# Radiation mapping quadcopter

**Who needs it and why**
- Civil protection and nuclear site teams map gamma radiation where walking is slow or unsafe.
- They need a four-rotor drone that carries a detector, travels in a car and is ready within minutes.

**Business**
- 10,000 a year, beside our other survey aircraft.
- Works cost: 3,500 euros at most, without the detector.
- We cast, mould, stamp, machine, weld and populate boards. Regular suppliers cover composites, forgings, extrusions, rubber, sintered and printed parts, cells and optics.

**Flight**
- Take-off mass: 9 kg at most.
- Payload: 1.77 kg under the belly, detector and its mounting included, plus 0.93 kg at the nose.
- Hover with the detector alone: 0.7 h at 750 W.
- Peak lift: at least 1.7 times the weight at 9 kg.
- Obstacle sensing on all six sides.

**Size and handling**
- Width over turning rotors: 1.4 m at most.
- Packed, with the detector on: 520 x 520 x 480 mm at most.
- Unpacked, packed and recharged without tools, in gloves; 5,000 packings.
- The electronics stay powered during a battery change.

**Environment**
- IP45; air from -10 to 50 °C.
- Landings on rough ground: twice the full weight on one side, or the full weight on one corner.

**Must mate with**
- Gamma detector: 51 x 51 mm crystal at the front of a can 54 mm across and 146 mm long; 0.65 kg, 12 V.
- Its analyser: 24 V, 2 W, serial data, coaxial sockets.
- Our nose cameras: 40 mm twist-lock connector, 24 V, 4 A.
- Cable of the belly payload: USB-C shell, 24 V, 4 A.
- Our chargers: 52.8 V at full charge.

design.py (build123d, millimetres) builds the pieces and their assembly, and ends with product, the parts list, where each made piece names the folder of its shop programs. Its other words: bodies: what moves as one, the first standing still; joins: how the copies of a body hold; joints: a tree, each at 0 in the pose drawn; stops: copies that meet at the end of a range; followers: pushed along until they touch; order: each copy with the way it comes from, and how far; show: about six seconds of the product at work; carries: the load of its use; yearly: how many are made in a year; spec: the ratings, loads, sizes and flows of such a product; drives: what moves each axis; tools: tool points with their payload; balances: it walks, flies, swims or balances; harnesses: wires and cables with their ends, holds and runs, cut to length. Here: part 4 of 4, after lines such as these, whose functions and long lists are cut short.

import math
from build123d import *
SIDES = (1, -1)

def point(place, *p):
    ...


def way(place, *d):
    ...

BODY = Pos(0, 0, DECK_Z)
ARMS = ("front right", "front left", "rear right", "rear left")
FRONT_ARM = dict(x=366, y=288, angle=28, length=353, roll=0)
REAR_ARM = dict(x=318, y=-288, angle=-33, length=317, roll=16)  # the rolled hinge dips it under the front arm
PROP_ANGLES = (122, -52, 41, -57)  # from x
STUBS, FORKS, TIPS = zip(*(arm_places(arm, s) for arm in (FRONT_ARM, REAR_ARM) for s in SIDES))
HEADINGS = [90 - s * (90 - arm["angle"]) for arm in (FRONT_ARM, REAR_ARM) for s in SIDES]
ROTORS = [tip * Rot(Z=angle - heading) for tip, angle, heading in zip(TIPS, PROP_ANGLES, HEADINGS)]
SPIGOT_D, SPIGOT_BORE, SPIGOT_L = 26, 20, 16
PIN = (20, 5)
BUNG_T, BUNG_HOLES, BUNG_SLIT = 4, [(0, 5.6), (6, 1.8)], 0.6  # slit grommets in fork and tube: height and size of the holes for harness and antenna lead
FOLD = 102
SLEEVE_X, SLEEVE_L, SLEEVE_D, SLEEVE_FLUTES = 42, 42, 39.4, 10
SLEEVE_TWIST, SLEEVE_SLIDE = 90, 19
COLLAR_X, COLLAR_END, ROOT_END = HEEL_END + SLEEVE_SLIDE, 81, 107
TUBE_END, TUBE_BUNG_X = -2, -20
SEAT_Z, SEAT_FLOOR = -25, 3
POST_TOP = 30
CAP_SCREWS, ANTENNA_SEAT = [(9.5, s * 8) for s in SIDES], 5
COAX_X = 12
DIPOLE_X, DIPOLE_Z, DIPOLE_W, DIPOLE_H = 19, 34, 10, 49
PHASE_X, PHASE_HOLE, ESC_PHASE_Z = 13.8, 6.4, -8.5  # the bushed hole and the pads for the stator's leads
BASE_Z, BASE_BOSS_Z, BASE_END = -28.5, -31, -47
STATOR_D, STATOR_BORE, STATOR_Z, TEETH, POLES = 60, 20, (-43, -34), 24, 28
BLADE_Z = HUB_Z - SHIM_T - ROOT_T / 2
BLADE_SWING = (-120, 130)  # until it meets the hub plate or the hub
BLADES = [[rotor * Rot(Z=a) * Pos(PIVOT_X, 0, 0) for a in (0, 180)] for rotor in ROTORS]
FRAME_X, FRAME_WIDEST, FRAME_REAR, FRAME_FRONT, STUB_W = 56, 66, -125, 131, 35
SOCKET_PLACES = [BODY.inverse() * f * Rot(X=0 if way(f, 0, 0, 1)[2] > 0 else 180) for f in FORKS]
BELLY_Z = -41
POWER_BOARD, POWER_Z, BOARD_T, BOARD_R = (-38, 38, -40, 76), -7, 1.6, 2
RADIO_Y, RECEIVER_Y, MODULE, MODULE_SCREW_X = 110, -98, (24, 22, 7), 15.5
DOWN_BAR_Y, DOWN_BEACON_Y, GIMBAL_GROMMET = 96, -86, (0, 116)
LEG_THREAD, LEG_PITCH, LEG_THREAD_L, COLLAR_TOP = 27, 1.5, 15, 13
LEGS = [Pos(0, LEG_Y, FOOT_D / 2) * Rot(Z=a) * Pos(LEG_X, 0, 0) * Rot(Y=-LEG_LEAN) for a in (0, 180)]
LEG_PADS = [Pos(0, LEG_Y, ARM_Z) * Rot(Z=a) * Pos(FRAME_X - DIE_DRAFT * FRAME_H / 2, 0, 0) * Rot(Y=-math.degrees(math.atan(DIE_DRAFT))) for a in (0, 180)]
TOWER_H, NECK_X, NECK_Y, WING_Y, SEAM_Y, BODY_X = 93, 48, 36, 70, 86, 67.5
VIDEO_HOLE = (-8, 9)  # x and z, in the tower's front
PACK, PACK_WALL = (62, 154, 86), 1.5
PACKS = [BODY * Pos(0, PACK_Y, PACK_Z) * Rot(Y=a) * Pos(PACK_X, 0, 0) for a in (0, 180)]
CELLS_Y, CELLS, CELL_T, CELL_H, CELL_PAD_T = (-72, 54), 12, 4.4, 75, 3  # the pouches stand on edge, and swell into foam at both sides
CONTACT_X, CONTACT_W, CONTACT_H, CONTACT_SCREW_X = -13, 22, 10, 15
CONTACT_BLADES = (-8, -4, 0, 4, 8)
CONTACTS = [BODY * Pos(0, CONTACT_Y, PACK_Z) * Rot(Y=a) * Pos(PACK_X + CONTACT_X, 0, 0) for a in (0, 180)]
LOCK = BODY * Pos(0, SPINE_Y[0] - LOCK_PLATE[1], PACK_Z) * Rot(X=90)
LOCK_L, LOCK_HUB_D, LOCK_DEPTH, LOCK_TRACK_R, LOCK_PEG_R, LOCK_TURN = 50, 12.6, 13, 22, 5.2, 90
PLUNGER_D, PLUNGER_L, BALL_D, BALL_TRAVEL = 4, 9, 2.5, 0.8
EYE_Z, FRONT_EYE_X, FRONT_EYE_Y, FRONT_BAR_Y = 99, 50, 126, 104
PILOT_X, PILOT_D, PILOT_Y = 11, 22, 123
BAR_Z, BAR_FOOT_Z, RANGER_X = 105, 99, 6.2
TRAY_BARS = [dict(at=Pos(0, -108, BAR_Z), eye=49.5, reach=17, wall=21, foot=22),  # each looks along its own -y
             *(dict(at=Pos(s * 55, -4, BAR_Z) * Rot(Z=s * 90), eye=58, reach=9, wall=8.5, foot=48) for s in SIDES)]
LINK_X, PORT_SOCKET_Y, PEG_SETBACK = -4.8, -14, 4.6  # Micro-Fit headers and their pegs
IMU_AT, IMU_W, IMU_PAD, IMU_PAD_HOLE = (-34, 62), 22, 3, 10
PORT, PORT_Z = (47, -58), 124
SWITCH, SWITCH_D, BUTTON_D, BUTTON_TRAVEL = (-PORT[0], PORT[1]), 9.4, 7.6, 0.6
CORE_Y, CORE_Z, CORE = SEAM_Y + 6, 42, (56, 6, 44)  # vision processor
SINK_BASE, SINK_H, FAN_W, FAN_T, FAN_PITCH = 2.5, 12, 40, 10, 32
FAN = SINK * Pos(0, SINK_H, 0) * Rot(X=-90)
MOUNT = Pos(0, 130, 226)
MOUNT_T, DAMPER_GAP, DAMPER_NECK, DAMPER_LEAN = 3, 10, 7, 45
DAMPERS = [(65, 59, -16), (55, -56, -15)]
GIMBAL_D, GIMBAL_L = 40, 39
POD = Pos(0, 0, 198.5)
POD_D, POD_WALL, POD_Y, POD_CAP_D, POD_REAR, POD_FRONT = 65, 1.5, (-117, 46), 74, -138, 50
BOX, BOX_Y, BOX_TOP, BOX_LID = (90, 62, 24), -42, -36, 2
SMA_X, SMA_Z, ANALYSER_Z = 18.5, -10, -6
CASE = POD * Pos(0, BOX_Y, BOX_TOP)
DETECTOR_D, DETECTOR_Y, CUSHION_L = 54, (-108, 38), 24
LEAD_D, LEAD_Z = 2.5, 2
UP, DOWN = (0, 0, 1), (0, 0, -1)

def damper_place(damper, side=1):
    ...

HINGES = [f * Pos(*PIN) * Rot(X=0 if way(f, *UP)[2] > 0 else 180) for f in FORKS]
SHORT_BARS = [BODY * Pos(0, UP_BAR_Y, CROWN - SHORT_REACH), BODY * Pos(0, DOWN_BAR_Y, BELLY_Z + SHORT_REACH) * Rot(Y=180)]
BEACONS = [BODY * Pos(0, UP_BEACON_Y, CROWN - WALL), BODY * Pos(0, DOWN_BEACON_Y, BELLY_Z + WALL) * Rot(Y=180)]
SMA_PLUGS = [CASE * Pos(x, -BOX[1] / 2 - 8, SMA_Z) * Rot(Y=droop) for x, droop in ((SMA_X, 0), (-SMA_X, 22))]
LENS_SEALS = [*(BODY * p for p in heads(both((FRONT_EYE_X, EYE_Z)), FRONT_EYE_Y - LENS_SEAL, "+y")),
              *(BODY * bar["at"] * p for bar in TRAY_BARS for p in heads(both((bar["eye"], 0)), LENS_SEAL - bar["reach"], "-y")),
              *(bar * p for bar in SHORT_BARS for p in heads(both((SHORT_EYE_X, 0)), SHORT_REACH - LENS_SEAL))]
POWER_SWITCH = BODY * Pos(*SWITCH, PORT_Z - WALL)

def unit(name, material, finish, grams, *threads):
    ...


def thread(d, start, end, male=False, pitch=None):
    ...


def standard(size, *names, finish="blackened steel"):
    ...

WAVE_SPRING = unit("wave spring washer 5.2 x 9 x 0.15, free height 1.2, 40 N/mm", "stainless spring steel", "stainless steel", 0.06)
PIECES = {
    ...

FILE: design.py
    "Blade washer": unit("acetal shim washer 5.2 x 16 x 0.5", "acetal", "black plastic", 0.13),
    "Friction washer": unit("self-adhesive polyurethane washer 4.3 x 14 x 2, 70 Shore A", "polyurethane rubber", "black rubber", 0.33),
    "Hinge pin": unit("headed pin 4 m6 x 34, knurled under its head, hardened stainless", "hardened stainless steel", "stainless steel", 3.6),
    "Compression limiter": unit("flanged compression limiter for M2.5, 3.6 x 5, stainless", "stainless steel", "stainless steel", 0.21),
    "Belly limiter": unit("flanged compression limiter for M2.5, 4 x 2.5, stainless", "stainless steel", "stainless steel", 0.15),
    "Thermal pad": unit("thermal gap pad 21 x 11.5 x 1, 6 W/mK, die-cut", "silicone", "grey rubber", 0.4),
    "Bearing spring": unit("wave spring washer for 696 bearings, 12.4 x 14.8 x 0.15, free height 1.3, 30 N/mm", "stainless spring steel", "stainless steel", 0.06),
    "Lock stop pin": unit("hardened dowel pin ISO 8734, 3 m6 x 12, stainless", "hardened stainless steel", "stainless steel", 0.66),
    "Lock spring": WAVE_SPRING,
    "Blade spring": WAVE_SPRING,
    # Machine screws are listed plain; each goes in with a medium-strength locking patch
    **standard("ISO4762 M2x4", "Controller screw"),
    **standard("ISO4762 M2.5x5", "Bay screw"),
    **standard("ISO4762 M2.5x6", "Analyser screw"),
    **standard("ISO4762 M2.5x8", "Belly screw"),
    **standard("ISO4762 M2.5x12", "Clamp screw"),
    **standard("ISO4762 M3x10", "Leg screw", "Hub screw"),
    **standard("ISO4762 M3x16", "Blade screw", "Lock bar screw"),
    **standard("ISO7380 M2.5x6", "Contact screw"),
    **standard("ISO7380 M2.5x8", "Gimbal screw", "Lid screw"),
    **standard("ISO7380 M3x6", "Fork screw"),
    **standard("ISO7380 M3x8", "Motor screw", "Bracket screw", "Rail screw", "Strap screw"),
    **standard("ISO7380 M3x16", "Fan screw"),
    **standard("ISO10642 M3x14", "Lock plate screw"),
    **standard("TAPPING 2.2x6", "Flight board screw"),
    **standard("TAPPING 2.2x6.5", "Camera screw", "Tray bar screw", "Short bar screw", "Antenna screw"),
    **standard("TAPPING 2.2x9.5", "Front bar screw"),
    **standard("TAPPING 2.2x13", "Heat sink screw"),
    **standard("TAPPING 2.9x9.5", "Deck screw", "Tray screw", "Cap screw", "Box screw"),
    **standard("TAPPING 2.9x13", "Nose screw"),
    **standard("DIN6799 5", "Shaft clip"),
    **standard("ORING 27x2", "Drag ring", finish="black rubber"),
    **standard("ORING 24x1.5", "Collar drag ring", finish="black rubber"),
    **standard("ORING 9.5x1", "Lens seal", finish="black rubber"),
    **standard("ORING 20.5x1", "Pilot camera seal", finish="black rubber"),
    **standard("INSERT M3x5", "Belly insert", "Spine insert", finish="brass"),
    **standard("INSERT M4x6", "Collar insert", finish="brass"),
}
PIECES["Leg socket"]["threads"] = [thread(LEG_THREAD, (0, 0, 0), (0, 0, LEG_THREAD_L), True, LEG_PITCH)]
PIECES["Leg collar"]["threads"] = [thread(LEG_THREAD, (0, 0, 0), (0, 0, COLLAR_TOP), False, LEG_PITCH)]


def copies(name, count, k=0):
    """The k-th set of so many copies."""
    return [f"{name}-{k * count + n + 1}" for n in range(count)]


def put(names, source=None, travel=30, **more):
    return {"put": [names] if isinstance(names, str) else names, **({"from": list(source), "travel": travel} if source else {}), **more}


def group(name, *steps):
    return {"group": name, "steps": list(steps)}


def joint(name, kind, base, place, at, axis, **more):
    return {"name": name, "type": kind, "on": base, "moves": name, "at": point(place, *at), "axis": way(place, *axis), **more}


RIGHT, LEFT, FORE, AFT = (1, 0, 0), (-1, 0, 0), (0, 1, 0), (0, -1, 0)
ARM_TUBES = copies("Front arm tube", 2) + copies("Rear arm tube", 2)
COVERS = copies("Horn cover", 2) + copies("Post cover", 2)
ANTENNAS = copies("Radio antenna", 2) + copies("Satellite antenna", 2)
BLADE_COPIES = [copies("Blade CCW", 2), copies("Blade CW", 2), copies("Blade CW", 2, 1), copies("Blade CCW", 2, 1)]
SPIN = (1, -1, -1, 1)


def furled_toward(front, rear):
    """The rotors' angles at which the furled blades point so many degrees from their arms."""
    return {f"{arm} rotor": (heading + turn + 90 - angle) % 360 - 180 for arm, heading, angle, turn in zip(ARMS, HEADINGS, PROP_ANGLES, (front, -front, rear, -rear))}


PARKED, STOWED = furled_toward(140, 213), furled_toward(160, 213)  # while the arms swing, and lying along the body
FURLED = {f"{arm} blade {n + 1}": 90 * s for arm in ARMS for n, s in enumerate(SIDES)}
TWISTED = {f"{arm} sleeve.turn": SLEEVE_TWIST for arm in ARMS}
DRAWN = {f"{arm} sleeve.slide": SLEEVE_SLIDE for arm in ARMS}
REAR_FOLDED, FRONT_FOLDED = ({f"{arm} arm": FOLD for arm in pair} for pair in (ARMS[2:], ARMS[:2]))

bodies, joins, joints, stops, drives, arm_steps, propeller_steps = {"frame": ["Centre frame-1"]}, [], [], [], [], [], []
for k, (arm, fork, tip, tube, cover, antenna) in enumerate(zip(ARMS, FORKS, TIPS, ARM_TUBES, COVERS, ANTENNAS)):
    n, rear = k + 1, k > 1
    up, down, out, inward = (way(tip, *d) for d in (UP, DOWN, RIGHT, LEFT))
    outer, inner, limiters = copies("Bearing outer ring", 2, k), copies("Bearing inner ring", 2, k), copies("Compression limiter", 4, k)
    mast = [f"Antenna base-{k - 1}", f"Antenna cap-{k - 1}", *copies("Antenna screw", 2, k - 2)] if rear else []
    bodies[f"{arm} arm"] = [*(f"{p}-{n}" for p in ("Arm root", "Drag ring", "Tube grommet", "Motor seat", "Tip gasket", "Lead grommet", "Lamp lens", "Thermal pad", "Speed controller", "Motor base",
                                                   "Bearing spring", "Stator", "Stator winding")), tube, cover, antenna, *mast, *limiters,
                            *copies("Clamp screw", 4, k), *copies("Controller screw", 2, k), *copies("Motor screw", 4, k), *outer]
    bodies[f"{arm} sleeve"] = [f"Lock sleeve-{n}"]
    bodies[f"{arm} rotor"] = [*(f"{p}-{n}" for p in ("Motor bell", "Magnet ring", "Motor shaft", "Shaft clip", "Propeller hub", "Hub plate")), *inner, *copies("Hub screw", 2, k),
                              *copies("Blade screw", 2, k), *copies("Blade spacer", 2, k), *copies("Blade spring", 2, k), *copies("Blade washer", 4, k)]
    joins += [[f"Arm fork-{n}", "Centre frame-1", "glue"], [f"Hinge pin-{n}", f"Arm fork-{n}", "press"], [tube, f"Arm root-{n}", "glue"], [tube, f"Motor seat-{n}", "glue"],
              [f"Lamp lens-{n}", cover, "glue"], [antenna, mast[0] if rear else cover, "glue"], [f"Stator-{n}", f"Motor base-{n}", "glue"], [f"Magnet ring-{n}", f"Motor bell-{n}", "glue"],
              [f"Motor shaft-{n}", f"Motor bell-{n}", "press"], *([r, f"Motor shaft-{n}", "press"] for r in inner), *([c, cover, "press"] for c in limiters),
              *([c, f"Arm fork-{n}", "glue"] for c in copies("Friction washer", 2, k))]
    joins += [[f"Fork grommet-{n}", f"Arm fork-{n}", "press"], [f"Tube grommet-{n}", tube, "press"], [f"Lead grommet-{n}", f"Motor seat-{n}", "press"]]
    joins += [[*mast[:2], "weld"]] if rear else []  # ultrasonic
    joints += [joint(f"{arm} arm", "hinge", "frame", fork, (*PIN, 0), UP, range=[0, FOLD], after={**PARKED, **FURLED, **TWISTED, **DRAWN, **({} if rear else REAR_FOLDED)},
                     holds_by=[f"Lock sleeve-{n}", f"Arm fork-{n}"]),
               joint(f"{arm} sleeve", "turn-slide", f"{arm} arm", fork, (SLEEVE_X, 0, 0), RIGHT, range={"turn": [0, SLEEVE_TWIST], "slide": [0, SLEEVE_SLIDE]},
                     after={f"{arm} sleeve.turn": SLEEVE_TWIST}, holds_by=[f"Drag ring-{n}", f"Lock sleeve-{n}"]),
               joint(f"{arm} rotor", "hinge", f"{arm} arm", tip, (0, 0, BASE_END), UP)]
    stops += [{"joint": f"{arm} arm", "at": at, "between": [f"Arm root-{n}", f"Arm fork-{n}"]} for at in (0, FOLD)]
    stops += [{"joint": f"{arm} sleeve.slide", "at": SLEEVE_SLIDE, "between": [f"Lock sleeve-{n}", f"Arm root-{n}"]}, {"joint": f"{arm} sleeve.turn", "at": 0, "between": [f"Lock sleeve-{n}", f"Arm fork-{n}"]}]
    # 110 KV is 0.087 N m an ampere: 8 A rated lifts 22 N at 3,000 rpm, and 16 A peak 44 N at 4,300 rpm
    drives.append({"joint": f"{arm} rotor", "by": [f"Stator-{n}", f"Magnet ring-{n}"], "rated": 0.7, "peak": 1.4, "speed": 4300 * 6})
    stack = [put(f"Propeller hub-{n}")]
    for b, (blade, pivot) in enumerate(zip(BLADE_COPIES[k], BLADES[k])):
        washers, spring = copies("Blade washer", 2, 2 * k + b), f"Blade spring-{2 * k + b + 1}"
        bodies[f"{arm} blade {b + 1}"] = [blade]
        joints.append(joint(f"{arm} blade {b + 1}", "hinge", f"{arm} rotor", pivot, (0, 0, BLADE_Z), UP, range=sorted(SPIN[k] * a for a in BLADE_SWING), holds_by=[washers[1], blade]))
        stack += [put(p, down, 15) for p in (f"Blade spacer-{2 * k + b + 1}", washers[0], blade, washers[1], spring)]
    propeller_steps += [group(f"{arm} propeller", *stack, put(f"Hub plate-{n}", down), put(copies("Blade screw", 2, k), down)), put(f"@{arm} propeller", down), put(copies("Hub screw", 2, k), down)]
    arm_steps += [
        put(copies("Friction washer", 2, k), way(fork, *FORE), 20),
        put(f"Lock sleeve-{n}", out, 30, turn={"at": point(fork, 0, 0, 0), "axis": out, "angle": SLEEVE_TWIST}),
        group(f"{arm} bell", put(f"Motor bell-{n}"), put(f"Motor shaft-{n}", up), put([outer[1], inner[1]], up), put(f"Magnet ring-{n}", up)),
        group(f"{arm} motor", put(f"Motor base-{n}"), put([f"Stator-{n}", f"Stator winding-{n}"], down), put(f"@{arm} bell", down, 40), put(f"Bearing spring-{n}", up), put([outer[0], inner[0]], up),
              put(f"Shaft clip-{n}", way(ROTORS[k], *LEFT), 45)),
        group(f"{arm} drive", put(f"Motor seat-{n}"), put(f"Lead grommet-{n}", up), put(f"@{arm} motor", down), put(copies("Motor screw", 4, k), up, 40),
              put(f"Thermal pad-{n}", out), put(f"Speed controller-{n}", out), put(copies("Controller screw", 2, k), out)),
        *([group(f"{arm} antenna", put(mast[0]), put(antenna, up), put(mast[1], up, 45))] if rear else []),
        group(f"{arm} cover", put(cover), put(limiters, up), put(f"Lamp lens-{n}", out), *([put(f"@{arm} antenna", up), put(mast[2:], down, 65)] if rear else [put(antenna, down, 115)])),
        # the arm is cabled while its tube is open at both ends, and is closed and tested before it is pinned in
        group(f"{arm} boom", put(f"Arm root-{n}"), put(f"Drag ring-{n}", out, 40), put(tube, out, 40), put(f"Tube grommet-{n}", out), put(f"@{arm} drive", down, 45), put(f"Tip gasket-{n}", up, 60),
              put(f"@{arm} cover", up, 60), put(copies("Clamp screw", 4, k), up)),
        put(f"@{arm} boom", out, 80),
        put(f"Hinge pin-{n}", way(HINGES[k], *UP), 40),
        put(f"Fork grommet-{n}", inward, 6)]

leg_steps, battery_steps = [], []
for k, (side, leg, pad_place, pack) in enumerate(zip(("right", "left"), LEGS, LEG_PADS, PACKS)):
    n, feet, cell_pads, up = k + 1, copies("Foot", 2, k), copies("Cell pad", 2, k), way(leg, *UP)
    joins += [[f"Strut-{n}", f"Leg plug-{n}", "glue"], [f"Strut-{n}", f"Skid tee-{n}", "glue"], [f"Skid-{n}", f"Skid tee-{n}", "glue"], *([foot, f"Skid-{n}", "press"] for foot in feet),
              [f"Battery lid-{n}", f"Battery shell-{n}", "weld"], *([f"{part}-{n}", f"Battery {half}-{n}", "glue"] for part in ("Cell block", "Battery socket") for half in ("shell", "lid")),
              *([c, f"Cell block-{n}", "glue"] for c in cell_pads)]
    leg_steps += [put(f"Leg socket-{n}", way(pad_place, *RIGHT)), put(copies("Leg screw", 4, k), way(pad_place, *RIGHT)),
                  group(f"{side} leg", put(f"Skid tee-{n}"), put(f"Skid-{n}", FORE, 190), put(feet[0], way(leg, *FORE)), put(feet[1], way(leg, *AFT)), put(f"Strut-{n}", up), put(f"Leg collar-{n}", up),
                        put(f"Collar drag ring-{n}", up), put(f"Leg plug-{n}", up, 55)),
                  put(f"@{side} leg", way(leg, *DOWN), 40)]
    bodies[f"{side} battery"] = [f"{p}-{n}" for p in ("Battery shell", "Battery lid", "Cell block", "Battery socket")] + cell_pads
    joints.append(joint(f"{side} battery", "slide", "frame", pack, (0, 0, 0), AFT, range=[0, 180], comes_out=True, after={"battery lock": LOCK_TURN}, holds_by=["Lock bar-1", f"Battery lid-{n}"]))
    battery_steps += [group(f"{side} cells", put(f"Cell block-{n}"), *(put(c, way(pack, s, 0, 0)) for c, s in zip(cell_pads, SIDES))),
                      group(f"{side} pack", put(f"Battery shell-{n}"), *(put(p, way(pack, *UP), 50) for p in (f"@{side} cells", f"Battery socket-{n}", f"Battery lid-{n}"))), put(f"@{side} pack", AFT, 180)]

bodies.update({"battery lock": ["Lock bar-1"], "lock ball": ["Ball plunger ball-1"], "fan": ["Fan rotor-1"], "power button": ["Power button-1"]})
joints += [joint("battery lock", "hinge", "frame", LOCK, (0, 0, 0), UP, range=[0, LOCK_TURN], holds_by=["Lock spring-1", "Lock bar-1"]),
           joint("lock ball", "slide", "frame", LOCK, (0, LOCK_PEG_R, 0), DOWN, range=[0, BALL_TRAVEL]),
           joint("power button", "slide", "frame", POWER_SWITCH, (0, 0, 0), DOWN, range=[0, BUTTON_TRAVEL]),
           joint("fan", "hinge", "frame", FAN, (0, 0, 0), UP)]
stops += [{"joint": "battery lock", "at": at, "between": ["Lock bar-1", "Lock stop pin-1"]} for at in (0, LOCK_TURN)]
WINDOW_WALLS = ["Nose-1", *["Top tray-1"] * 3, "Top cap-1", "Belly cover-1"]
joins += [*([window, wall, "glue"] for k, wall in enumerate(WINDOW_WALLS) for window in copies("Infrared window", 2, k)),
          *([c, "Top cap-1", "glue"] for c in copies("Vent mesh", 2)), ["Belly gasket-1", "Centre frame-1", "glue"], ["Deck gasket-1", "Centre frame-1", "glue"],
          ["Tower gasket-1", "Tower-1", "glue"], ["Cap gasket-1", "Top cap-1", "glue"], ["Nose gasket-1", "Nose-1", "glue"],  # all self-adhesive
          *([c, "Belly cover-1", "press"] for c in copies("Belly limiter", 8)), *([*c, "press"] for c in zip(copies("Contact gasket", 2), copies("Battery contact", 2))),
          # the inserts are knurled and melted in
          *([c, "Belly cover-1", "press"] for c in copies("Belly insert", 6)), *([c, "Spine-1", "press"] for c in copies("Spine insert", 2)),
          *([c, "Detector collar-1", "press"] for c in copies("Collar insert", 2)), ["Lock stop pin-1", "Lock plate-1", "press"],
          ["Inertial pad-1", "Top tray-1", "glue"], ["Inertial module-1", "Inertial pad-1", "glue"], ["Beacon-1", "Top cap-1", "glue"], ["Beacon-2", "Belly cover-1", "glue"],
          ["Power switch-1", "Top cap-1", "glue"], ["Payload port-1", "Top cap-1", "glue"], ["Payload plug-1", "Payload port-1", "press"],  # the socket's own springs hold the plug
          *([c, "Detector tube-1", "glue"] for c in ("Hanger-1", "Hanger-2", "Detector collar-1", "Front cap-1")),
          *([c, "Payload rail-1", "snap"] for c in copies("Ring pin", 2))]  # by the pin's sprung ball

DAMPER_AXES = [way(damper_place(d, s), *DOWN) for d in DAMPERS for s in SIDES]
SENSOR_BARS = {"front bar": "Front sensor bar-1", "rear bar": "Rear sensor bar-1", "right bar": "Side sensor bar-1", "left bar": "Side sensor bar-2", "upper bar": "Short sensor bar-1", "lower bar": "Short sensor bar-2"}
order = [
    put("Centre frame-1"),
    *(group(name, put(bar), put(copies("Lens seal", 2, k), way(LENS_SEALS[2 * k], *UP), 10)) for k, (name, bar) in enumerate(SENSOR_BARS.items())),
    group("pilot camera", put("Pilot camera-1"), put("Pilot camera seal-1", FORE, 10)),
    *(step for k, p in enumerate(SOCKET_PLACES) for step in (put(f"Arm fork-{k + 1}", way(p, *RIGHT)), put(f"Fork screw-{k + 1}", way(p, *UP)))),
    put("Deck gasket-1", UP),
    group("tower", put("Tower-1"), put(copies("Battery contact", 2), path=[[0, 15, 0], [0, 0, 60]]), put(copies("Contact screw", 4), AFT), put(copies("Contact gasket", 2), AFT),
          put("Vision processor-1", FORE), put("Heat sink-1", FORE), put(copies("Heat sink screw", 4), FORE), put(["Fan frame-1", "Fan rotor-1"], FORE), put(copies("Fan screw", 2), FORE)),
    put("@tower", UP),
    group("lock plate", put("Lock plate-1"), put("Lock stop pin-1", AFT), put(["Ball plunger body-1", "Ball plunger ball-1"], FORE)),
    group("spine", put("Spine-1"), put(copies("Spine insert", 2), AFT), put("@lock plate", AFT), put(copies("Lock plate screw", 2), AFT)),
    put("@spine", UP),
    put(copies("Deck screw", 7), DOWN, 45),
    put(["Power board-1", "Radio module-1", "Satellite receiver-1"], DOWN, 40),
    put(copies("Bay screw", 8), DOWN, 40),
    *arm_steps,
    put(copies("Tie strap", 2), DOWN),
    put(copies("Strap screw", 4), DOWN),
    put("Tower gasket-1", UP),
    put("Top tray-1", UP),
    put(copies("Tray screw", 3), UP, 35),
    put("@rear bar", path=[[0, 14, 0], [0, 0, 30]]),
    *(put(bar, path=[[-6 * s, 0, 0], [0, 0, 30]]) for bar, s in zip(("@right bar", "@left bar"), SIDES)),
    put(copies("Tray bar screw", 6), UP),
    *(put(copies("Infrared window", 2, k + 1), source, 10) for k, source in enumerate((AFT, RIGHT, LEFT))),
    put(["Flight board-1", "Inertial pad-1"], UP),
    put([*copies("Flight board screw", 4), "Inertial module-1"], UP),
    group("nose", put("Nose-1"), put("@pilot camera", AFT, 55), put(copies("Camera screw", 2), AFT, 45), put("Air baffle-1", AFT), put("@front bar", AFT, 55),
          put(copies("Front bar screw", 2), AFT), put(copies("Infrared window", 2), FORE, 10), put("Nose gasket-1", AFT)),
    put("@nose", FORE, 50),
    put(copies("Nose screw", 4), FORE, 55),
    group("cap", put("Top cap-1"), put("@upper bar", DOWN), put(["Beacon-1", "Payload port-1", *copies("Vent mesh", 2)], DOWN), put(["Power switch-1", "Power button-1"], DOWN),
          put(copies("Short bar screw", 2), DOWN), put(copies("Infrared window", 2, 4), UP, 10)),
    put("Cap gasket-1", UP),
    put("@cap", UP),
    put(copies("Cap screw", 4), UP),
    group("belly", put("Belly cover-1"), put([*copies("Belly insert", 6), *copies("Belly limiter", 8), "Grommet-1"], DOWN), put("@lower bar", UP), put("Beacon-2", UP), put(copies("Short bar screw", 2, 1), UP),
          put(copies("Infrared window", 2, 5), DOWN, 10)),
    put("Belly gasket-1", DOWN),
    put("@belly", DOWN),
    put(copies("Belly screw", 8), DOWN),
    put("Nose bracket-1", FORE),
    put(copies("Bracket screw", 2), FORE),
    put("Belly bracket-1", DOWN),
    put(copies("Bracket screw", 2, 1), DOWN),
    group("gimbal plate", put("Damped plate-1"), put("Gimbal socket-1", DOWN), put(copies("Gimbal screw", 4), UP)),
    *(put(damper, axis) for damper, axis in zip(copies("Damper", 4), DAMPER_AXES)),
    put("@gimbal plate", DOWN, 40),
    put("Payload rail-1", DOWN),
    put(copies("Rail screw", 4), DOWN),
    group("detector", put("Detector tube-1"), put("Hanger-1", FORE, 120), put("Hanger-2", FORE, 90), put("Front cap-1", FORE), put("Detector collar-1", AFT), put(copies("Collar insert", 2), AFT),
          put("Cushion-1", AFT, 175), put("Scintillation detector-1", AFT, 165), put("Cushion-2", AFT), put("Rear cap-1", AFT), put([*copies("Ring screw", 2), "Cap grommet-1"], AFT),
          put("Analyser box-1", DOWN), put(copies("Box screw", 4), DOWN, 35), put("Analyser-1", path=[[0, 11, 0], [0, 0, -30]]), put(copies("Analyser screw", 2), DOWN), put("Grommet-2", FORE, 10),
          put(["Supply plug-1", "SMA plug-1"], AFT, 10), put("Analyser lid-1", DOWN), put(copies("Lid screw", 4), DOWN)),
    put("@detector", DOWN, 40),
    put("Ring pin-1", RIGHT, 90),
    put("Ring pin-2", LEFT, 90),
    put("Payload plug-1", UP),
    *leg_steps,
    *battery_steps,
    *(put(p, AFT) for p in ("Lock spacer-1", "Lock bar-1", "Lock spring-1", "Lock bar washer-1", "Lock bar screw-1")),
    *propeller_steps]

# Rails: 52.8 V from either pack, through its own switch and an ideal diode: 18 A in hover, 28 A with all motors at their rating, 68 A for seconds.
#        From the power board's converters: PAYLOAD and GIMBAL, 24 V 4 A each; 24 V 1 A for the vision processor; CORE, 5 V 1 A, for the flight controller and its inertial module;
#        5 V 3 A for all else, with a resettable fuse in each branch. 12 V and 3.3 V are made on the boards that use them.
# Motors: each has a speed controller in its tip, on a 15 A fuse that rides out its 17 A peak and guards its arm's 21 A wires. It senses the rotor by back EMF, brakes it, and lights the lamp.
# Drive bus (CAN, 500 kbit/s): speed controllers, packs, radio, satellite receiver, lower sensor bar. Sensor bus (CAN): the other bars and the vision processor; the bars send ranges, not pictures.
# The inertial module has a serial line of its own, and the payload port an RS-485 link. Video goes to the radio by Ethernet, from the vision processor and from the gimbal.
# The vision processor feeds its fan and the pilot camera; the flight board switches both beacons and the payload port.
# A pack slides in dead. The power button grounds WAKE. At a long press each open pack precharges the bus and closes its switch, and a closed one stays closed; three short presses open both. A pack drawn out opens its own after ten seconds without current or data.
# There is no stop button: a command stops the motors, and each controller stops when commands fail.
THIN, MEDIUM, ARM_WIRE, PACK_WIRE = (f"AWG{n} silicone" for n in (28, 22, 16, 14))
PHASE = "AWG16 PTFE"
ARM_AMPS, PHASE_AMPS, PACK_AMPS = 8, 10, 18
ETHERNET, PAIR_COLOURS = ("TXP", "TXN", "RXP", "RXN"), ("white", "blue", "orange", "green")


def socket(board, ref, **more):
    return {"board": board if "-" in board else f"{board} board-1", "ref": ref, **more}


def end(copy, by, place, at, out, row=RIGHT, **more):
    return {"on": copy, "by": by, "at": point(place, *at), "out": way(place, *out), "row": way(place, *row), **more}


def hold(copy, by, place, at, along, **more):
    return {"on": copy, "by": by, "at": point(place, *at), "along": way(place, *along), **more}


def via(place, *spots):
    return [point(place, *p) for p in spots]


def link(name, after, a, b, length, spots, wires=(), cable=None, **run):
    """A harness of one run: wires (net, size and colour, amps) from pin to like pin, or a ready-made cable."""
    return {"name": name, "after": after, "ends": {"a": a, "b": b}, "runs": [{"via": ["a", length, *spots, "b"], **run}],
            "wires": [[net, f"a.{pin}", f"b.{pin}", size, amps] for pin, (net, size, amps) in enumerate(wires, 1)], "cables": [{**cable, "from": "a", "to": "b"}] if cable else []}


def pair(bus):
    return [(f"{bus}H", f"{THIN} white", 0.05), (f"{bus}L", f"{THIN} blue", 0.05)]


def node(bus, rail, amps=0.2):
    return [(rail, f"{THIN} red", amps), *pair(bus), ("GND", f"{THIN} black", amps)]


def flash(rail):
    return [(rail, f"{THIN} red", 0.2), BEACON_WIRE]


def twisted(a, b, cores):
    """A thin cable of twisted pairs; cores: (net, pin at a, pin at b)."""
    return {"kind": f"{len(cores)}x0.08 twisted pair cable", "d": {2: 1.9, 4: 2.4}[len(cores)], "from": a, "to": b,
            "cores": [[net, str(p), str(q), colour, 0.05] for (net, p, q), colour in zip(cores, PAIR_COLOURS)]}


def coax(d):
    return {"kind": "coax", "d": d, "amps": 0.05}


BEACON_WIRE, WAKE_WIRE = ("BEACON", f"{THIN} black", 0.2), ("WAKE", f"{THIN} grey", 0.01)
LINK_WIRES = [("PAYLOAD", f"{MEDIUM} yellow", 4), ("+24V", f"{MEDIUM} orange", 0.5), ("CORE", f"{MEDIUM} violet", 0.4), pair("CAN")[0], BEACON_WIRE, ("+5V", f"{MEDIUM} red", 1.4),
              *[("GND", f"{MEDIUM} black", 3.2)] * 2, ("VSENSE", f"{THIN} green", 0.01), pair("CAN")[1], WAKE_WIRE]
LINK_NETS = [net for net, *_ in LINK_WIRES]
# on the socket's VBUS, SBU1, SBU2, GND and CC contacts; the payload's plug has the resistor for CC
PORT_WIRES = [("PORT", f"{MEDIUM} yellow", 4), ("LINK_A", f"{THIN} white", 0.05), ("LINK_B", f"{THIN} blue", 0.05), ("GND", f"{MEDIUM} black", 4), ("DETECT", f"{THIN} green", 0.01)]
PACK_WIRES = [("GND", f"{PACK_WIRE} black", PACK_AMPS), *pair("CAN"), WAKE_WIRE, ("VBUS", f"{PACK_WIRE} red", PACK_AMPS)]
BLADE_PITCH = CONTACT_BLADES[1] - CONTACT_BLADES[0]
FOLD_SLACK = [(ROOT_END + 27 * n, 6.5 * (-1) ** n, -2) for n in range(1, 7)]  # lies in waves in the tube while the arm is open
COAX_Z = BUNG_HOLES[1][0]
harnesses = []

for k, (arm, fork, tip, tube, antenna) in enumerate(zip(ARMS, FORKS, TIPS, ARM_TUBES, ANTENNAS)):
    n, rear, s, name, pinned = k + 1, k > 1, SIDES[k % 2], arm.capitalize(), f"Fork grommet-{k + 1}"
    controller, inward, reach = f"Speed controller-{n}", way(tip, *LEFT), (REAR_ARM if rear else FRONT_ARM)["length"]
    harnesses += [
        {"name": f"{name} arm", "after": tube,
         "ends": {"supply": socket("Power", f"J{k + 6}", keyed="by its corner", after=pinned), "bus": socket("Power", f"J{k + 10}", keyed="by its corner", after=pinned),
                  "plug": socket(controller, "J1", after=f"@{arm} drive"), "data": socket(controller, "J2", after=f"@{arm} drive")},
         "holds": {"fork": {"by": pinned, "at": point(fork, BUNG_T / 2 - SPIGOT_L, 0, 0), "along": way(fork, *RIGHT), "after": pinned},
                   "tip": {"by": f"Tube grommet-{n}", "at": point(tip, TUBE_BUNG_X + BUNG_T / 2, 0, 0), "along": way(tip, *RIGHT), "after": f"Tube grommet-{n}"}},
         "runs": [["supply", 62 if rear else 32, "fork"], ["bus", 78 if rear else 52, "fork"],
                  {"via": ["fork", reach + 14, *via(fork, (PIN[0], -3.5, 0), (ROOT_END, 0, 0), *FOLD_SLACK), "tip"], "cover": "braid"}, ["tip", 19, "plug"], ["tip", 35, "data"]],
         "wires": [["GND", "supply.1", "plug.1", f"{ARM_WIRE} black", ARM_AMPS], [f"ARM{n}>VBAT", "supply.2", "plug.2", f"{ARM_WIRE} red", ARM_AMPS]],
         "cables": [twisted("bus", "data", [("CANH", 1, 1), ("CANL", 2, 2)])]},
        link(f"{name} motor leads", controller, socket(controller, "J3", out=inward), end(f"Stator winding-{n}", "lead", tip, (19, 0, STATOR_Z[1] + 1.2), (-1, 0, 0.5), FORE), 33,
             via(tip, (PHASE_X, 0, SEAT_Z)), [(phase, f"{PHASE} {colour}", PHASE_AMPS) for phase, colour in zip("UVW", ("red", "black", "yellow"))]),
        {"name": f"{name} antenna lead", "after": tube,  # drawn in with the harness, while the cover lies beside the tube
         "ends": {"module": end("Satellite receiver-1" if rear else "Radio module-1", "U.FL", BODY, (s * 8, RECEIVER_Y - 3 if rear else RADIO_Y + 3, POWER_Z - MODULE[2]), DOWN, FORE,
                                exit=[s, 0, 0], after=pinned),
                  "antenna": end(antenna, "lead", tip, (COAX_X, 0, POST_TOP + ANTENNA_SEAT) if rear else (DIPOLE_X + 0.4, 0, DIPOLE_Z), DOWN, after=f"@{arm} cover")},
         "holds": {"fork": {"by": pinned, "at": point(fork, BUNG_T / 2 - SPIGOT_L, 0, COAX_Z), "along": way(fork, *RIGHT), "after": pinned}},
         "runs": [["module", 36, "fork"],
                  ["fork", reach + 62, *via(fork, (PIN[0], -3, 5), (ROOT_END, 0, 5)),
                   *via(tip, (TUBE_BUNG_X - 4, 0, COAX_Z), (TUBE_BUNG_X + 8, 0, COAX_Z), (2, -4, 8), (COAX_X - 1, -4, 18)), "antenna"]],
         "cables": [{**coax(1.13), "from": "module", "to": "antenna"}]}]

for k, (side, pack, contact) in enumerate(zip(("Right", "Left"), PACKS, CONTACTS)):
    n = k + 1
    harnesses += [
        link(f"{side} pack leads", f"Battery socket-{n}", end(f"Cell block-{n}", "lead", pack, (CONTACT_X, CELLS_Y[1], 0), FORE, pitch=BLADE_PITCH),
             end(f"Battery socket-{n}", "solder", pack, (CONTACT_X, PACK[1] / 2 - 9, 0), AFT, pitch=BLADE_PITCH), 13, [], PACK_WIRES),
        {"name": f"{side} battery", "after": "Power board-1",
         "ends": {"contact": end(f"Battery contact-{n}", "solder", contact, (0, 6, 0), FORE, pitch=BLADE_PITCH),
                  "supply": socket("Power", f"J{n}", keyed="by its side"), "bus": socket("Power", f"J{n + 2}", keyed="by its side")},
         "runs": [["contact", 38, "supply"], {"via": ["contact", 70, *via(BODY, (SIDES[k] * 18, 64, 44)), "bus"], "cover": "twisted"}],
         "wires": [[net.replace("VBUS", f"VBUS>PACK{n}"), f"contact.{pin}", to, size, amps]
                   for pin, ((net, size, amps), to) in enumerate(zip(PACK_WIRES, ("supply.1", "bus.1", "bus.2", "bus.3", "supply.2")), 1)]},
        link(f"{side} sensors", "Flight board-1", socket("Flight", f"J{k + 6}"), end(f"Side sensor bar-{n}", "JST GH 4", BODY, (SIDES[k] * 52, -42, BAR_Z), (-SIDES[k], 0, 0), FORE), 24,
             via(BODY, (SIDES[k] * 39, -38, 108)), node("SENS", f"FEED{k + 6}"))]

CORE_TOP = (CORE_Y + CORE[1] / 2, CORE_Z + CORE[2] / 2)
harnesses += [
    {"name": "Tower link", "after": "Power board-1", "ends": {"a": socket("Power", "J5"), "b": socket("Flight", "J1", after="Flight board-1")},
     "runs": [["a", 130, *via(BODY, (0, 62, 50), (-3, 66, 88), (LINK_X, 52, 104)), "b"]],
     "wires": [[net, f"a.{pin}", f"b.{pin}", size, amps] for pin, (net, size, amps) in enumerate(LINK_WIRES, 1) if "CAN" not in net],
     "cables": [twisted("a", "b", [(net, pin, pin) for pin, net in enumerate(LINK_NETS, 1) if "CAN" in net])]},
    link("Pilot video", "Bay screw-1", end("Radio module-1", "JST SH 4", BODY, (VIDEO_HOLE[0], RADIO_Y - MODULE[1] / 2, POWER_Z - 2), AFT, keyed="by its length"),
         end("Vision processor-1", "JST SH 4", BODY, (VIDEO_HOLE[0], CORE_TOP[0], CORE_Z - CORE[2] / 2), DOWN), 60,
         via(BODY, (VIDEO_HOLE[0], 80, -4.5), (VIDEO_HOLE[0], 72, 2), (VIDEO_HOLE[0], SEAM_Y - 2, VIDEO_HOLE[1])),
         [(f"PILOT_{line}", f"{THIN} {colour}", 0.05) for line, colour in zip(ETHERNET, PAIR_COLOURS)], cover="twisted"),
    link("Radio", "Power board-1", socket("Power", "J15"), end("Radio module-1", "JST GH 4", BODY, (-7, RADIO_Y - 6, POWER_Z - MODULE[2]), DOWN), 34, via(BODY, (-9, 96, -22)), node("CAN", "FEED15", 0.6)),
    link("Receiver", "Power board-1", socket("Power", "J17"), end("Satellite receiver-1", "JST GH 4", BODY, (0, RECEIVER_Y + MODULE[1] / 2, POWER_Z - 4), FORE), 50, via(BODY, (-10, -62, -14)), node("CAN", "FEED17")),
    link("Lower sensors", "Cap screw-1", socket("Power", "J16"), end("Short sensor bar-2", "JST GH 4", SHORT_BARS[1], (0, -6, -2.5), AFT), 95,
         via(BODY, (13, 88, -19), (20, 76, -26), (14, 58, -28), (2, 64, -30)), node("CAN", "FEED16"), cover="twisted"),
    link("Lower beacon", "Cap screw-1", socket("Power", "J18"), end("Beacon-2", "lead", BEACONS[1], (0, 9, -3.5), FORE), 120,
         via(BODY, (12, -60, -12), (28, -68, -18), (34, -54, -26), (18, -48, -30), (3, -60, -33)), flash("FEED18")),
    {"name": "Gimbal", "after": "Cap screw-1",
     "ends": {"supply": socket("Power", "J14", out=FORE), "video": end("Radio module-1", "JST SH 4", BODY, (7, RADIO_Y - MODULE[1] / 2, POWER_Z - 2), AFT, keyed="by its length"),
              "socket": end("Gimbal socket-1", "Micro-Fit 2x3", MOUNT, (0, 0, -MOUNT_T), UP, after="@gimbal plate", fitted_in_place=True)},
     "holds": {"fork": {"at": point(BODY, 0, 104, -24), "along": [0, 1, -0.3]}},
     "runs": [["supply", 34, "fork"], {"via": ["video", 32, *via(BODY, (7, 90, -16)), "fork"], "cover": "twisted"}, {"via": ["fork", 50, *via(BODY, (*GIMBAL_GROMMET, BELLY_Z)), "socket"], "cover": "braid"}],
     "wires": [["GIMBAL", "supply.1", "socket.1", f"{MEDIUM} yellow", 4], ["GND", "supply.2", "socket.4", f"{MEDIUM} black", 4],
               *([f"GIMBAL_{line}", f"video.{k + 1}", f"socket.{pin}", f"{THIN} {colour}", 0.05] for k, (line, colour, pin) in enumerate(zip(ETHERNET, PAIR_COLOURS, (2, 3, 5, 6))))]},
    link("Inertial module", "Inertial module-1", socket("Flight", "J2", keyed="by a blue housing"), end("Inertial module-1", "JST GH 4", BODY, (IMU_AT[0], IMU_AT[1] - IMU_W / 2, 103), AFT), 31, [],
         [("LOGIC", f"{THIN} red", 0.1), ("IMU_TX", f"{THIN} white", 0.01), ("IMU_RX", f"{THIN} green", 0.01), ("GND", f"{THIN} black", 0.1)]),
    link("Vision processor", "Flight board-1", socket("Flight", "J3", keyed="by a yellow housing"), end("Vision processor-1", "JST GH 4", BODY, (9, *CORE_TOP), UP, keyed="by a yellow housing"), 110,
         via(BODY, (9, 60, 104), (9, 86, 104), (9, 94, 90)), node("SENS", "VISION", 0.5), cover="twisted"),
    link("Fan", "Fan screw-1", end("Vision processor-1", "JST GH 2", BODY, (20, *CORE_TOP), UP), end("Fan frame-1", "lead", FAN, (11.4, 0.7 - FAN_W / 2, 0), (0, -0.5, -1)), 35, via(BODY, (14, 103, 76)),
         [("+5V", f"{THIN} red", 0.15), ("GND", f"{THIN} black", 0.15)]),
    link("Pilot camera", "Inertial module-1", end("Vision processor-1", "JST SH 4", BODY, (-6, *CORE_TOP), UP), end("Pilot camera-1", "JST SH 4", BODY, (PILOT_X - 6, PILOT_Y - 14, EYE_Z - 9), AFT), 95,
         via(BODY, (-8, 95, 74), (-28, 99, 72), (-36, 100, 81), (-20, 97, 87), (0, 96, 88)), node("USB", "+5V"), cover="twisted"),
    link("Front sensors", "@nose", socket("Flight", "J4"), end("Front sensor bar-1", "JST GH 4", BODY, (24, FRONT_BAR_Y - 3, EYE_Z + 3.5), AFT), 145,
         via(BODY, (24, 34, 103), (40, 30, 108), (46, 44, 110), (22, 54, 110), (38, 66, 106), (24, 85, 104)), node("SENS", "FEED4"), cover="twisted"),
    link("Rear sensors", "Flight board-1", socket("Flight", "J5"), end("Rear sensor bar-1", "JST GH 4", BODY * TRAY_BARS[0]["at"], (10, 3, 0), FORE), 32, [], node("SENS", "FEED5")),
    link("Upper sensors", "Nose screw-1", socket("Flight", "J8"), end("Short sensor bar-1", "JST GH 4", SHORT_BARS[0], (0, 6, -2.5), FORE), 115,
         via(BODY, (-39, -10, 108), (-30, 0, 114), (-16, -10, 113), (-14, -36, 114), (0, -54, 114)), node("SENS", "FEED8"), cover="twisted"),
    link("Upper beacon", "Nose screw-1", socket("Flight", "J9"), end("Beacon-1", "lead", BEACONS[0], (9, 0, -3.5), RIGHT, FORE), 115,
         via(BODY, (-39, -57, 107), (-30, -49, 110), (-8, -48, 108), (16, -46, 110), (20, -26, 117)), flash("FEED9")),
    link("Power button", "Nose screw-1", socket("Flight", "J11", keyed="by a red housing"), end("Power switch-1", "lead", POWER_SWITCH, (0, 8, -5.5), FORE), 105,
         via(BODY, (-42, -22, 104), (-46, 2, 104), (-40, 16, 110), (-44, -4, 115), (-46, -30, 115)), [WAKE_WIRE, ("GND", f"{THIN} black", 0.01)]),
    link("Payload port", "Nose screw-1", socket("Flight", "J10"), end("Payload port-1", "lead", BODY, (PORT[0], PORT[1] + 11, PORT_Z - 8), FORE), 120,
         via(BODY, (46, -2, 106), (41, 14, 111), (28, 10, 116), (31, -10, 117), (44, -32, 115)), PORT_WIRES, cover="twisted"),
    {"name": "Payload cable", "after": "Grommet-2",
     "ends": {"port": end("Payload port-1", "USB-C", BODY * Pos(*PORT, PORT_Z), (17, 0, 3.5), RIGHT, FORE, drawn="Payload plug-1", after="Payload plug-1"),
              "analyser": end("Analyser-1", "Micro-Fit 2x2", CASE, (0, 8, SMA_Z), FORE, fitted_in_place=True)},
     "holds": {"side": hold("Centre frame-1", "tape", BODY, (FRAME_X + 2.6, PORT[1], -28), DOWN, after="Payload plug-1"),
               "tube": hold("Detector tube-1", "tape", POD, (POD_D / 2 + 2.5, 0, 0), DOWN)},
     "runs": [{"via": ["port", 205, [82, -59, 411], [100, -60, 390], [111, -60, 358], [106, -60, 327], [93, -60, 301], [68, -59, 285], "side"], "dressed": True},
              ["side", 98, [47, -30, 229], "tube", 115, [31, 10, 170], [14, 18, 155], [0, 0, 152.5], "analyser"]],
     "cables": [{"kind": "4x0.5 twisted pair cable", "d": 4.8, "from": "port", "to": "analyser",
                 "cores": [[net, str(pin), str(pin), size.split()[-1], 0.1] for pin, (net, size, _) in enumerate(PORT_WIRES[:4], 1)]}]},
    *(link(f"Detector {name}", "SMA plug-1", end("Scintillation detector-1", "lead", POD, (0, DETECTOR_Y[0], z), AFT),
           end("Analyser-1", "SMA", SMA_PLUGS[k], (8, -10.3, 0), RIGHT, FORE, drawn=plug, fitted_in_place=True, keyed="by its polarity"), length, via(POD, (0, POD_REAR, z)) + spots,
           cable={**coax(LEAD_D), "kind": "RG316 coax orange"})
      for k, (name, plug, z, length, spots) in enumerate((("supply", "Supply plug-1", LEAD_Z, 200, [[12, -158, 201], [41, -155, 193], [66, -130, 172], [59, -100, 154]]),
                                                          ("signal", "SMA plug-1", -LEAD_Z, 200, [[7, -156, 195], [30, -158, 189], [46, -140, 171], [43, -115, 149], [21, -100, 141]]))))]

product = {
    "name": "Radiation mapping quadcopter",
    "yearly": 10000,
    "pieces": PIECES,
    "bodies": bodies,
    "joins": joins,
    "joints": joints,
    "stops": stops,
    "followers": [{"joint": "lock ball", "between": ["Ball plunger ball-1", "Lock bar-1"], "toward": -1}],
    "drives": drives,
    "tools": [{"on": "Gimbal socket-1", "at": point(MOUNT, 0, 0, -GIMBAL_L), "payload_kg": 0.93}, {"on": "Payload rail-1", "at": point(POD, 0, BOX_Y, 0), "payload_kg": 1.77}],
    "balances": True,
    "carries": [{"on": ["Gimbal socket-1"], "newtons": 9}, {"on": ["Payload rail-1"], "newtons": 18}],
    "order": order,
    "harnesses": harnesses,
    "show": [{"move": {name: parked + spin * 1440 for (name, parked), spin in zip(PARKED.items(), SPIN)} | {"fan": 2880}, "seconds": 3, "steady": True},
             {"move": FURLED | TWISTED | {"battery lock": LOCK_TURN}, "seconds": 0.8},
             {"move": DRAWN | {"left battery": 110}, "seconds": 0.6},
             {"move": REAR_FOLDED | {"left battery": 0}, "seconds": 1},
             {"move": FRONT_FOLDED | {"battery lock": 0}, "seconds": 1},
             {"move": {name: stowed + spin * 1440 for (name, stowed), spin in zip(STOWED.items(), SPIN)}, "seconds": 0.4}],
    "spec": {"grams": 7500,
             "volts": 52.8, "watts": 750, "run_hours": 0.7, "hot": dict.fromkeys(copies("Cell block", 2), 50),  # the packs' heaters cut out below this
             "ip": 45,  # the airframe's rating
             "loads": [{"on": f"Motor seat-{k + 1}", "newtons": 44, "way": way(tip, *UP), "at": point(tip, 0, 0, SEAT_Z)} for k, tip in enumerate(TIPS)]},
}
